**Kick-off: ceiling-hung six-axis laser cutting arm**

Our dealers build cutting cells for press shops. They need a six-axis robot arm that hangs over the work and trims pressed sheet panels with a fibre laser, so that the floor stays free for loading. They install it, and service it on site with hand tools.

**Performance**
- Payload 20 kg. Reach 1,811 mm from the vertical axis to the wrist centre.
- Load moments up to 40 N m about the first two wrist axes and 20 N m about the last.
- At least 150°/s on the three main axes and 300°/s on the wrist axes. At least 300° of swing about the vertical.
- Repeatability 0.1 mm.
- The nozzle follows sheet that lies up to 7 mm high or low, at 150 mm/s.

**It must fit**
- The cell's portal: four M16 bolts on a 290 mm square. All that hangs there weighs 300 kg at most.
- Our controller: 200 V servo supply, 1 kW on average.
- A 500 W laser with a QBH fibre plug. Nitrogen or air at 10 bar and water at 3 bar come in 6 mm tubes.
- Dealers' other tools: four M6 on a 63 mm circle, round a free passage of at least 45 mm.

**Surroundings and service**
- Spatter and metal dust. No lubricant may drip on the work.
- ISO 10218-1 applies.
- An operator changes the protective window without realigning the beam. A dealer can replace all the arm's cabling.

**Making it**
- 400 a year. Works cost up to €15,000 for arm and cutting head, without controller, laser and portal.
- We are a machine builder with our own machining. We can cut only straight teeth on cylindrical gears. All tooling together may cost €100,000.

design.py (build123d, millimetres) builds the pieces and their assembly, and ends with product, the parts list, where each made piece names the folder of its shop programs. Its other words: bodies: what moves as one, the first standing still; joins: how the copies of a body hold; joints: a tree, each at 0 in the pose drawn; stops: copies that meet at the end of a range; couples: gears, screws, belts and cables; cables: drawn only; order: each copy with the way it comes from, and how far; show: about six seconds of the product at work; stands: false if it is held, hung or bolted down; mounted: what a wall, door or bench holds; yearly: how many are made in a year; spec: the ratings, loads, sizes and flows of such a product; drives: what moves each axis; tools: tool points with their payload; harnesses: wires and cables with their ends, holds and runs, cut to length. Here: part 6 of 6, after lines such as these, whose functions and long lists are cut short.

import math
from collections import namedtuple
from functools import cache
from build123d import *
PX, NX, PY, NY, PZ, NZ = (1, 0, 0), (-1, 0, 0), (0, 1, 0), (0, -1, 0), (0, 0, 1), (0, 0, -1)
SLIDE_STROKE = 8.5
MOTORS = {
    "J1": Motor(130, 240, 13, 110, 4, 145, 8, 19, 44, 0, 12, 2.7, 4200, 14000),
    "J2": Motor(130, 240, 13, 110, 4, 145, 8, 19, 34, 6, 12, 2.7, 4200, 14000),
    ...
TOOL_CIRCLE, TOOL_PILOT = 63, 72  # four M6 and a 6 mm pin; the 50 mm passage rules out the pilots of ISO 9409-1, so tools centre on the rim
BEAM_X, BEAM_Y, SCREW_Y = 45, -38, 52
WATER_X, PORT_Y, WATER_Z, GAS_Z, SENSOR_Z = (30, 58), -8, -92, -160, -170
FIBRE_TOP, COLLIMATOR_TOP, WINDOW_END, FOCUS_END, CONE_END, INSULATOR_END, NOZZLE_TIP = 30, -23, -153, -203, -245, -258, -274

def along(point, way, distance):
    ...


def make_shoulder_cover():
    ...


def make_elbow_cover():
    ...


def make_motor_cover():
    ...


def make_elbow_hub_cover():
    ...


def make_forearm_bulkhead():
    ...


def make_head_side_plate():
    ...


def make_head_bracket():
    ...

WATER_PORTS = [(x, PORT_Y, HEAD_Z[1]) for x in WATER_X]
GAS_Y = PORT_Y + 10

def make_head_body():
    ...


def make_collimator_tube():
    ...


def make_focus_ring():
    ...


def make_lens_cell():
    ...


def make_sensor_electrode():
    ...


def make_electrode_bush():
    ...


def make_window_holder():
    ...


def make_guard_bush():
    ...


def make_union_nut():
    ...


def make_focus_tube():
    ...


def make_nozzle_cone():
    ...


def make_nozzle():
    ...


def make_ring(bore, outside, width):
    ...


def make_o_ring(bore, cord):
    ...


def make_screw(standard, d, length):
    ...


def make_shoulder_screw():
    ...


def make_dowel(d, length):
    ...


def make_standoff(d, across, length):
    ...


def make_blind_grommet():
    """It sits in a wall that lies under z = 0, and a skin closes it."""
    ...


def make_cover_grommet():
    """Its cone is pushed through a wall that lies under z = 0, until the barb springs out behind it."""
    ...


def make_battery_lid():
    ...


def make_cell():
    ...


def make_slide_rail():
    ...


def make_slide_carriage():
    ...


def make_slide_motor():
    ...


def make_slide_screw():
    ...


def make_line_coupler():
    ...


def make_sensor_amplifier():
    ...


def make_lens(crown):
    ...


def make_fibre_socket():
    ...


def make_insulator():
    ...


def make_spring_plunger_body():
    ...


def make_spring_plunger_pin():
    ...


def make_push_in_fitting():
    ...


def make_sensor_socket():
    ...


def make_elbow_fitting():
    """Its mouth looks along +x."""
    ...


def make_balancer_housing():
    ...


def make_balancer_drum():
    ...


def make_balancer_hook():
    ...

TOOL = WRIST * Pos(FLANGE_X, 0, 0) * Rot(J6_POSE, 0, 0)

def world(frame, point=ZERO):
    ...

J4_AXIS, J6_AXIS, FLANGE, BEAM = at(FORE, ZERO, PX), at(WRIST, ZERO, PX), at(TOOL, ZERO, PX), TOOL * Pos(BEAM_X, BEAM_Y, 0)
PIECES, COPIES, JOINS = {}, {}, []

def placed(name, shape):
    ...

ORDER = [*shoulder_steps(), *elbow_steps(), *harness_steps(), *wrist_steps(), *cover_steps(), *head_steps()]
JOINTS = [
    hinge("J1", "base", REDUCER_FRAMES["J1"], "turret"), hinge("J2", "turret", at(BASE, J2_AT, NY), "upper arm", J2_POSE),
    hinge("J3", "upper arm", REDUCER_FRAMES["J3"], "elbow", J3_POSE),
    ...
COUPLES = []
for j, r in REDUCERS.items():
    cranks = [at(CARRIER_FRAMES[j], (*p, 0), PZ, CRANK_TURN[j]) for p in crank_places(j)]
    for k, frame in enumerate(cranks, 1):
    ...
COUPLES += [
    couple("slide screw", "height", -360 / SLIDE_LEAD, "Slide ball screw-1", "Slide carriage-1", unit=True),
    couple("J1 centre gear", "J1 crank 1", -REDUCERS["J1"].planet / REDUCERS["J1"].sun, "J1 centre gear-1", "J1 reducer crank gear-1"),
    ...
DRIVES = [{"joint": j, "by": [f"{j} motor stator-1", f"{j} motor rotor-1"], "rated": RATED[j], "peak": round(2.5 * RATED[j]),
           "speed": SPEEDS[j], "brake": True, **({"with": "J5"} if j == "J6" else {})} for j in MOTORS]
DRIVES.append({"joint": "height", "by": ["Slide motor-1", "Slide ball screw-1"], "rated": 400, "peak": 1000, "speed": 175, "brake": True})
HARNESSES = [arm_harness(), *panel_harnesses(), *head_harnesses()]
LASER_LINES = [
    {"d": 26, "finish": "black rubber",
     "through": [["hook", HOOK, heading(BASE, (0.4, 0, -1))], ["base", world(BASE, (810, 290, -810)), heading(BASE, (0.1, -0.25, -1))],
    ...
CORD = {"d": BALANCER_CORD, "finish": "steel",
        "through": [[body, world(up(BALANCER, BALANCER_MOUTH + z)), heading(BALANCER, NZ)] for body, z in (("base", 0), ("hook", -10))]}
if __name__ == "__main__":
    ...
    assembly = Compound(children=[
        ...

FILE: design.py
        *placed("Elbow hub cover", make_elbow_hub_cover()),  # Elbow hub cover
        *placed("Motor cover", make_motor_cover()),  # Motor cover
        *placed("Forearm bulkhead", make_forearm_bulkhead()),  # Forearm bulkhead
        *placed("Blind grommet", make_blind_grommet()),  # Blind grommet
        *placed("Standoff M8x145", make_standoff(8, 13, 145)),  # Standoff M8x145
        *placed("Elbow cover", make_elbow_cover()),  # Elbow cover
        *placed("Washer 8.4x20", make_ring(8.4, 20, 2)),  # Washer 8.4x20
        *placed("Cap screw M8x20", make_screw("ISO4762", 8, 20)),  # Cap screw M8x20
        *placed("Shoulder cover", make_shoulder_cover()),  # Shoulder cover
        *placed("Cover grommet", make_cover_grommet()),  # Cover grommet
        *placed("Shoulder screw", make_shoulder_screw()),  # Shoulder screw
        *placed("Button screw M5x16", make_screw("ISO7380", 5, 16)),  # Button screw M5x16
        *placed("Cell", make_cell()),  # Cell
        *placed("Battery lid", make_battery_lid()),  # Battery lid
        *placed("Button screw M3x8", make_screw("ISO7380", 3, 8)),  # Button screw M3x8
        *placed("Centring plunger body", make_spring_plunger_body()),  # Centring plunger body
        *placed("Centring plunger pin", make_spring_plunger_pin()),  # Centring plunger pin
        *placed("Fibre socket", make_fibre_socket()),  # Fibre socket
        *placed("Focus ring", make_focus_ring()),  # Focus ring
        *placed("Lens cell", make_lens_cell()),  # Lens cell
        *placed("Focus lens", make_lens(0.87)),  # Focus lens
        *placed("O-ring 26x2", make_o_ring(26, 2)),  # O-ring 26x2
        *placed("Nozzle cone", make_nozzle_cone()),  # Nozzle cone
        *placed("Electrode bush", make_electrode_bush()),  # Electrode bush
        *placed("Sensor electrode", make_sensor_electrode()),  # Sensor electrode
        *placed("Head body", make_head_body()),  # Head body
        *placed("Collimating lens", make_lens(2)),  # Collimating lens
        *placed("O-ring 24x2", make_o_ring(24, 2)),  # O-ring 24x2
        *placed("Collimator tube", make_collimator_tube()),  # Collimator tube
        *placed("Set screw M4x8", make_screw("ISO4026", 4, 8)),  # Set screw M4x8
        *placed("Button screw M4x10, thread lock", make_screw("ISO7380", 4, 10)),  # Button screw M4x10, thread lock
        *placed("Window holder", make_window_holder()),  # Window holder
        *placed("Cap screw M3x10", make_screw("ISO4762", 3, 10)),  # Cap screw M3x10
        *placed("Dowel 2x8", make_dowel(2, 8)),  # Dowel 2x8
        *placed("Set screw M4x8, thread lock", make_screw("ISO4026", 4, 8)),  # Set screw M4x8, thread lock
        *placed("Button screw M3x4", make_screw("ISO7380", 3, 4)),  # Button screw M3x4
        *placed("Protective window", make_lens(0)),  # Protective window
        *placed("O-ring 24x2.5", make_o_ring(24, 2.5)),  # O-ring 24x2.5
        *placed("Focus tube", make_focus_tube()),  # Focus tube
        *placed("Union nut", make_union_nut()),  # Union nut
        *placed("Guard bush", make_guard_bush()),  # Guard bush
        *placed("Set screw M3x6, thread lock", make_screw("ISO4026", 3, 6)),  # Set screw M3x6, thread lock
        *placed("O-ring 25x4", make_o_ring(25, 4)),  # O-ring 25x4
        *placed("Nozzle insulator", make_insulator()),  # Nozzle insulator
        *placed("Nozzle", make_nozzle()),  # Nozzle
        *placed("Water fitting", make_push_in_fitting()),  # Water fitting
        *placed("Sealing washer M5", make_ring(5.7, 9, 1)),  # Sealing washer M5
        *placed("Button screw M5x6", make_screw("ISO7380", 5, 6)),  # Button screw M5x6
        *placed("Gas fitting", make_elbow_fitting()),  # Gas fitting
        *placed("Sensor socket", make_sensor_socket()),  # Sensor socket
        *placed("Slide rail", make_slide_rail()),  # Slide rail
        *placed("Slide motor", make_slide_motor()),  # Slide motor
        *placed("Slide ball screw", make_slide_screw()),  # Slide ball screw
        *placed("Slide carriage", make_slide_carriage()),  # Slide carriage
        *placed("Balancer housing", make_balancer_housing()),  # Balancer housing
        *placed("Balancer drum", make_balancer_drum()),  # Balancer drum
        *placed("Balancer hook", make_balancer_hook()),  # Balancer hook
        *placed("Head bracket", make_head_bracket()),  # Head bracket
        *placed("Cap screw M6x16", make_screw("ISO4762", 6, 16)),  # Cap screw M6x16
        *placed("Head side plate", make_head_side_plate()),  # Head side plate
        *placed("Line coupler", make_line_coupler()),  # Line coupler
        *placed("Cap screw M3x16", make_screw("ISO4762", 3, 16)),  # Cap screw M3x16
        *placed("Sensor amplifier", make_sensor_amplifier()),  # Sensor amplifier
        *placed("Cap screw M4x30", make_screw("ISO4762", 4, 30)),  # Cap screw M4x30
    ])

BODIES = {"base": []}
for name, copies in COPIES.items():
    for number, (body, _) in enumerate(copies, 1):
        BODIES.setdefault(body, []).append(f"{name}-{number}")

TRIM_PATH = [(16, -16, -1, -51, -47, 52), (-27, -11, -5, -46, -17, 66), (-41, 5, -3, -45, 15, 70), (-39, 19, 3, -46, 31, 72),
             (-30, 28, 11, -47, 37, 69), (-17, 32, 16, -48, 39, 62), (-1, 33, 18, -50, 41, 55), (14, 32, 16, -52, 46, 49),
             (26, 28, 10, -55, 51, 45), (36, 20, 3, -56, 49, 39), (41, 5, -3, -52, 30, 27), (43, -9, -2, -49, -24, 26)]
TRIM_CORD = (40, 160, 400, 520, 480, 240, 70, 0, 0, 0, 0, 0)  # what the lines draw out of the balancer
TRIM_POSES = [dict(zip(MOTORS, angles), balancer=cord) for angles, cord in zip(TRIM_PATH, TRIM_CORD)]
SHOW = [{"move": TRIM_POSES[0] | {"height": 8}, "seconds": 0.9}, {"move": {"height": -8}, "seconds": 0.4},
        *({"move": pose, "seconds": 0.35, "steady": True} for pose in TRIM_POSES[1:] + TRIM_POSES[:1]),
        {"move": {"height": 8}, "seconds": 0.3}, {"move": dict.fromkeys([*MOTORS, "height", "balancer"], 0), "seconds": 0.9}]

product = {
    "name": "Six-axis laser cutting robot arm, ceiling mounted",
    "yearly": 400,
    "pieces": PIECES,
    "bodies": BODIES,
    "joins": JOINS,
    "joints": JOINTS,
    "couples": COUPLES,
    "drives": DRIVES,
    "stops": [{"joint": "height", "at": end, "between": ["Slide carriage-1", "Slide rail-1"]} for end in (-SLIDE_STROKE, SLIDE_STROKE)],
    "tools": [{"on": "Tool flange-1", "at": world(TOOL), "payload_kg": 20}],
    "harnesses": HARNESSES,
    "cables": [*LASER_LINES, CORD],
    "order": ORDER,
    "stands": False,
    "mounted": ["Base-1", "Balancer housing-1"],  # by the cell's four M16 bolts and its chain, which are left out
    "show": SHOW,
    "spec": {"grams": 255000,  # 250 kg of arm, and an estimated 5 kg of head, slide and balancer
             "volts": 200, "watts": 1000, "mates": [["Tool flange-1", f"PCD {TOOL_CIRCLE}"]],
             # The cutting gas is nitrogen or air, and its valve is in the laser's cabinet
             "flows": [{"of": "air", "bar": 10, "in": world(TOOL, (BEAM_X, GAS_Y, GAS_Z + 11)), "out": world(BEAM, (0, 0, NOZZLE_TIP + 1)), "bore": 1.2},
                       {"of": "water", "bar": 3, "in": world(TOOL, along(WATER_PORTS[0], PZ, 14)),
                        "out": world(TOOL, along(WATER_PORTS[1], PZ, 14)), "bore": 2}]},
}
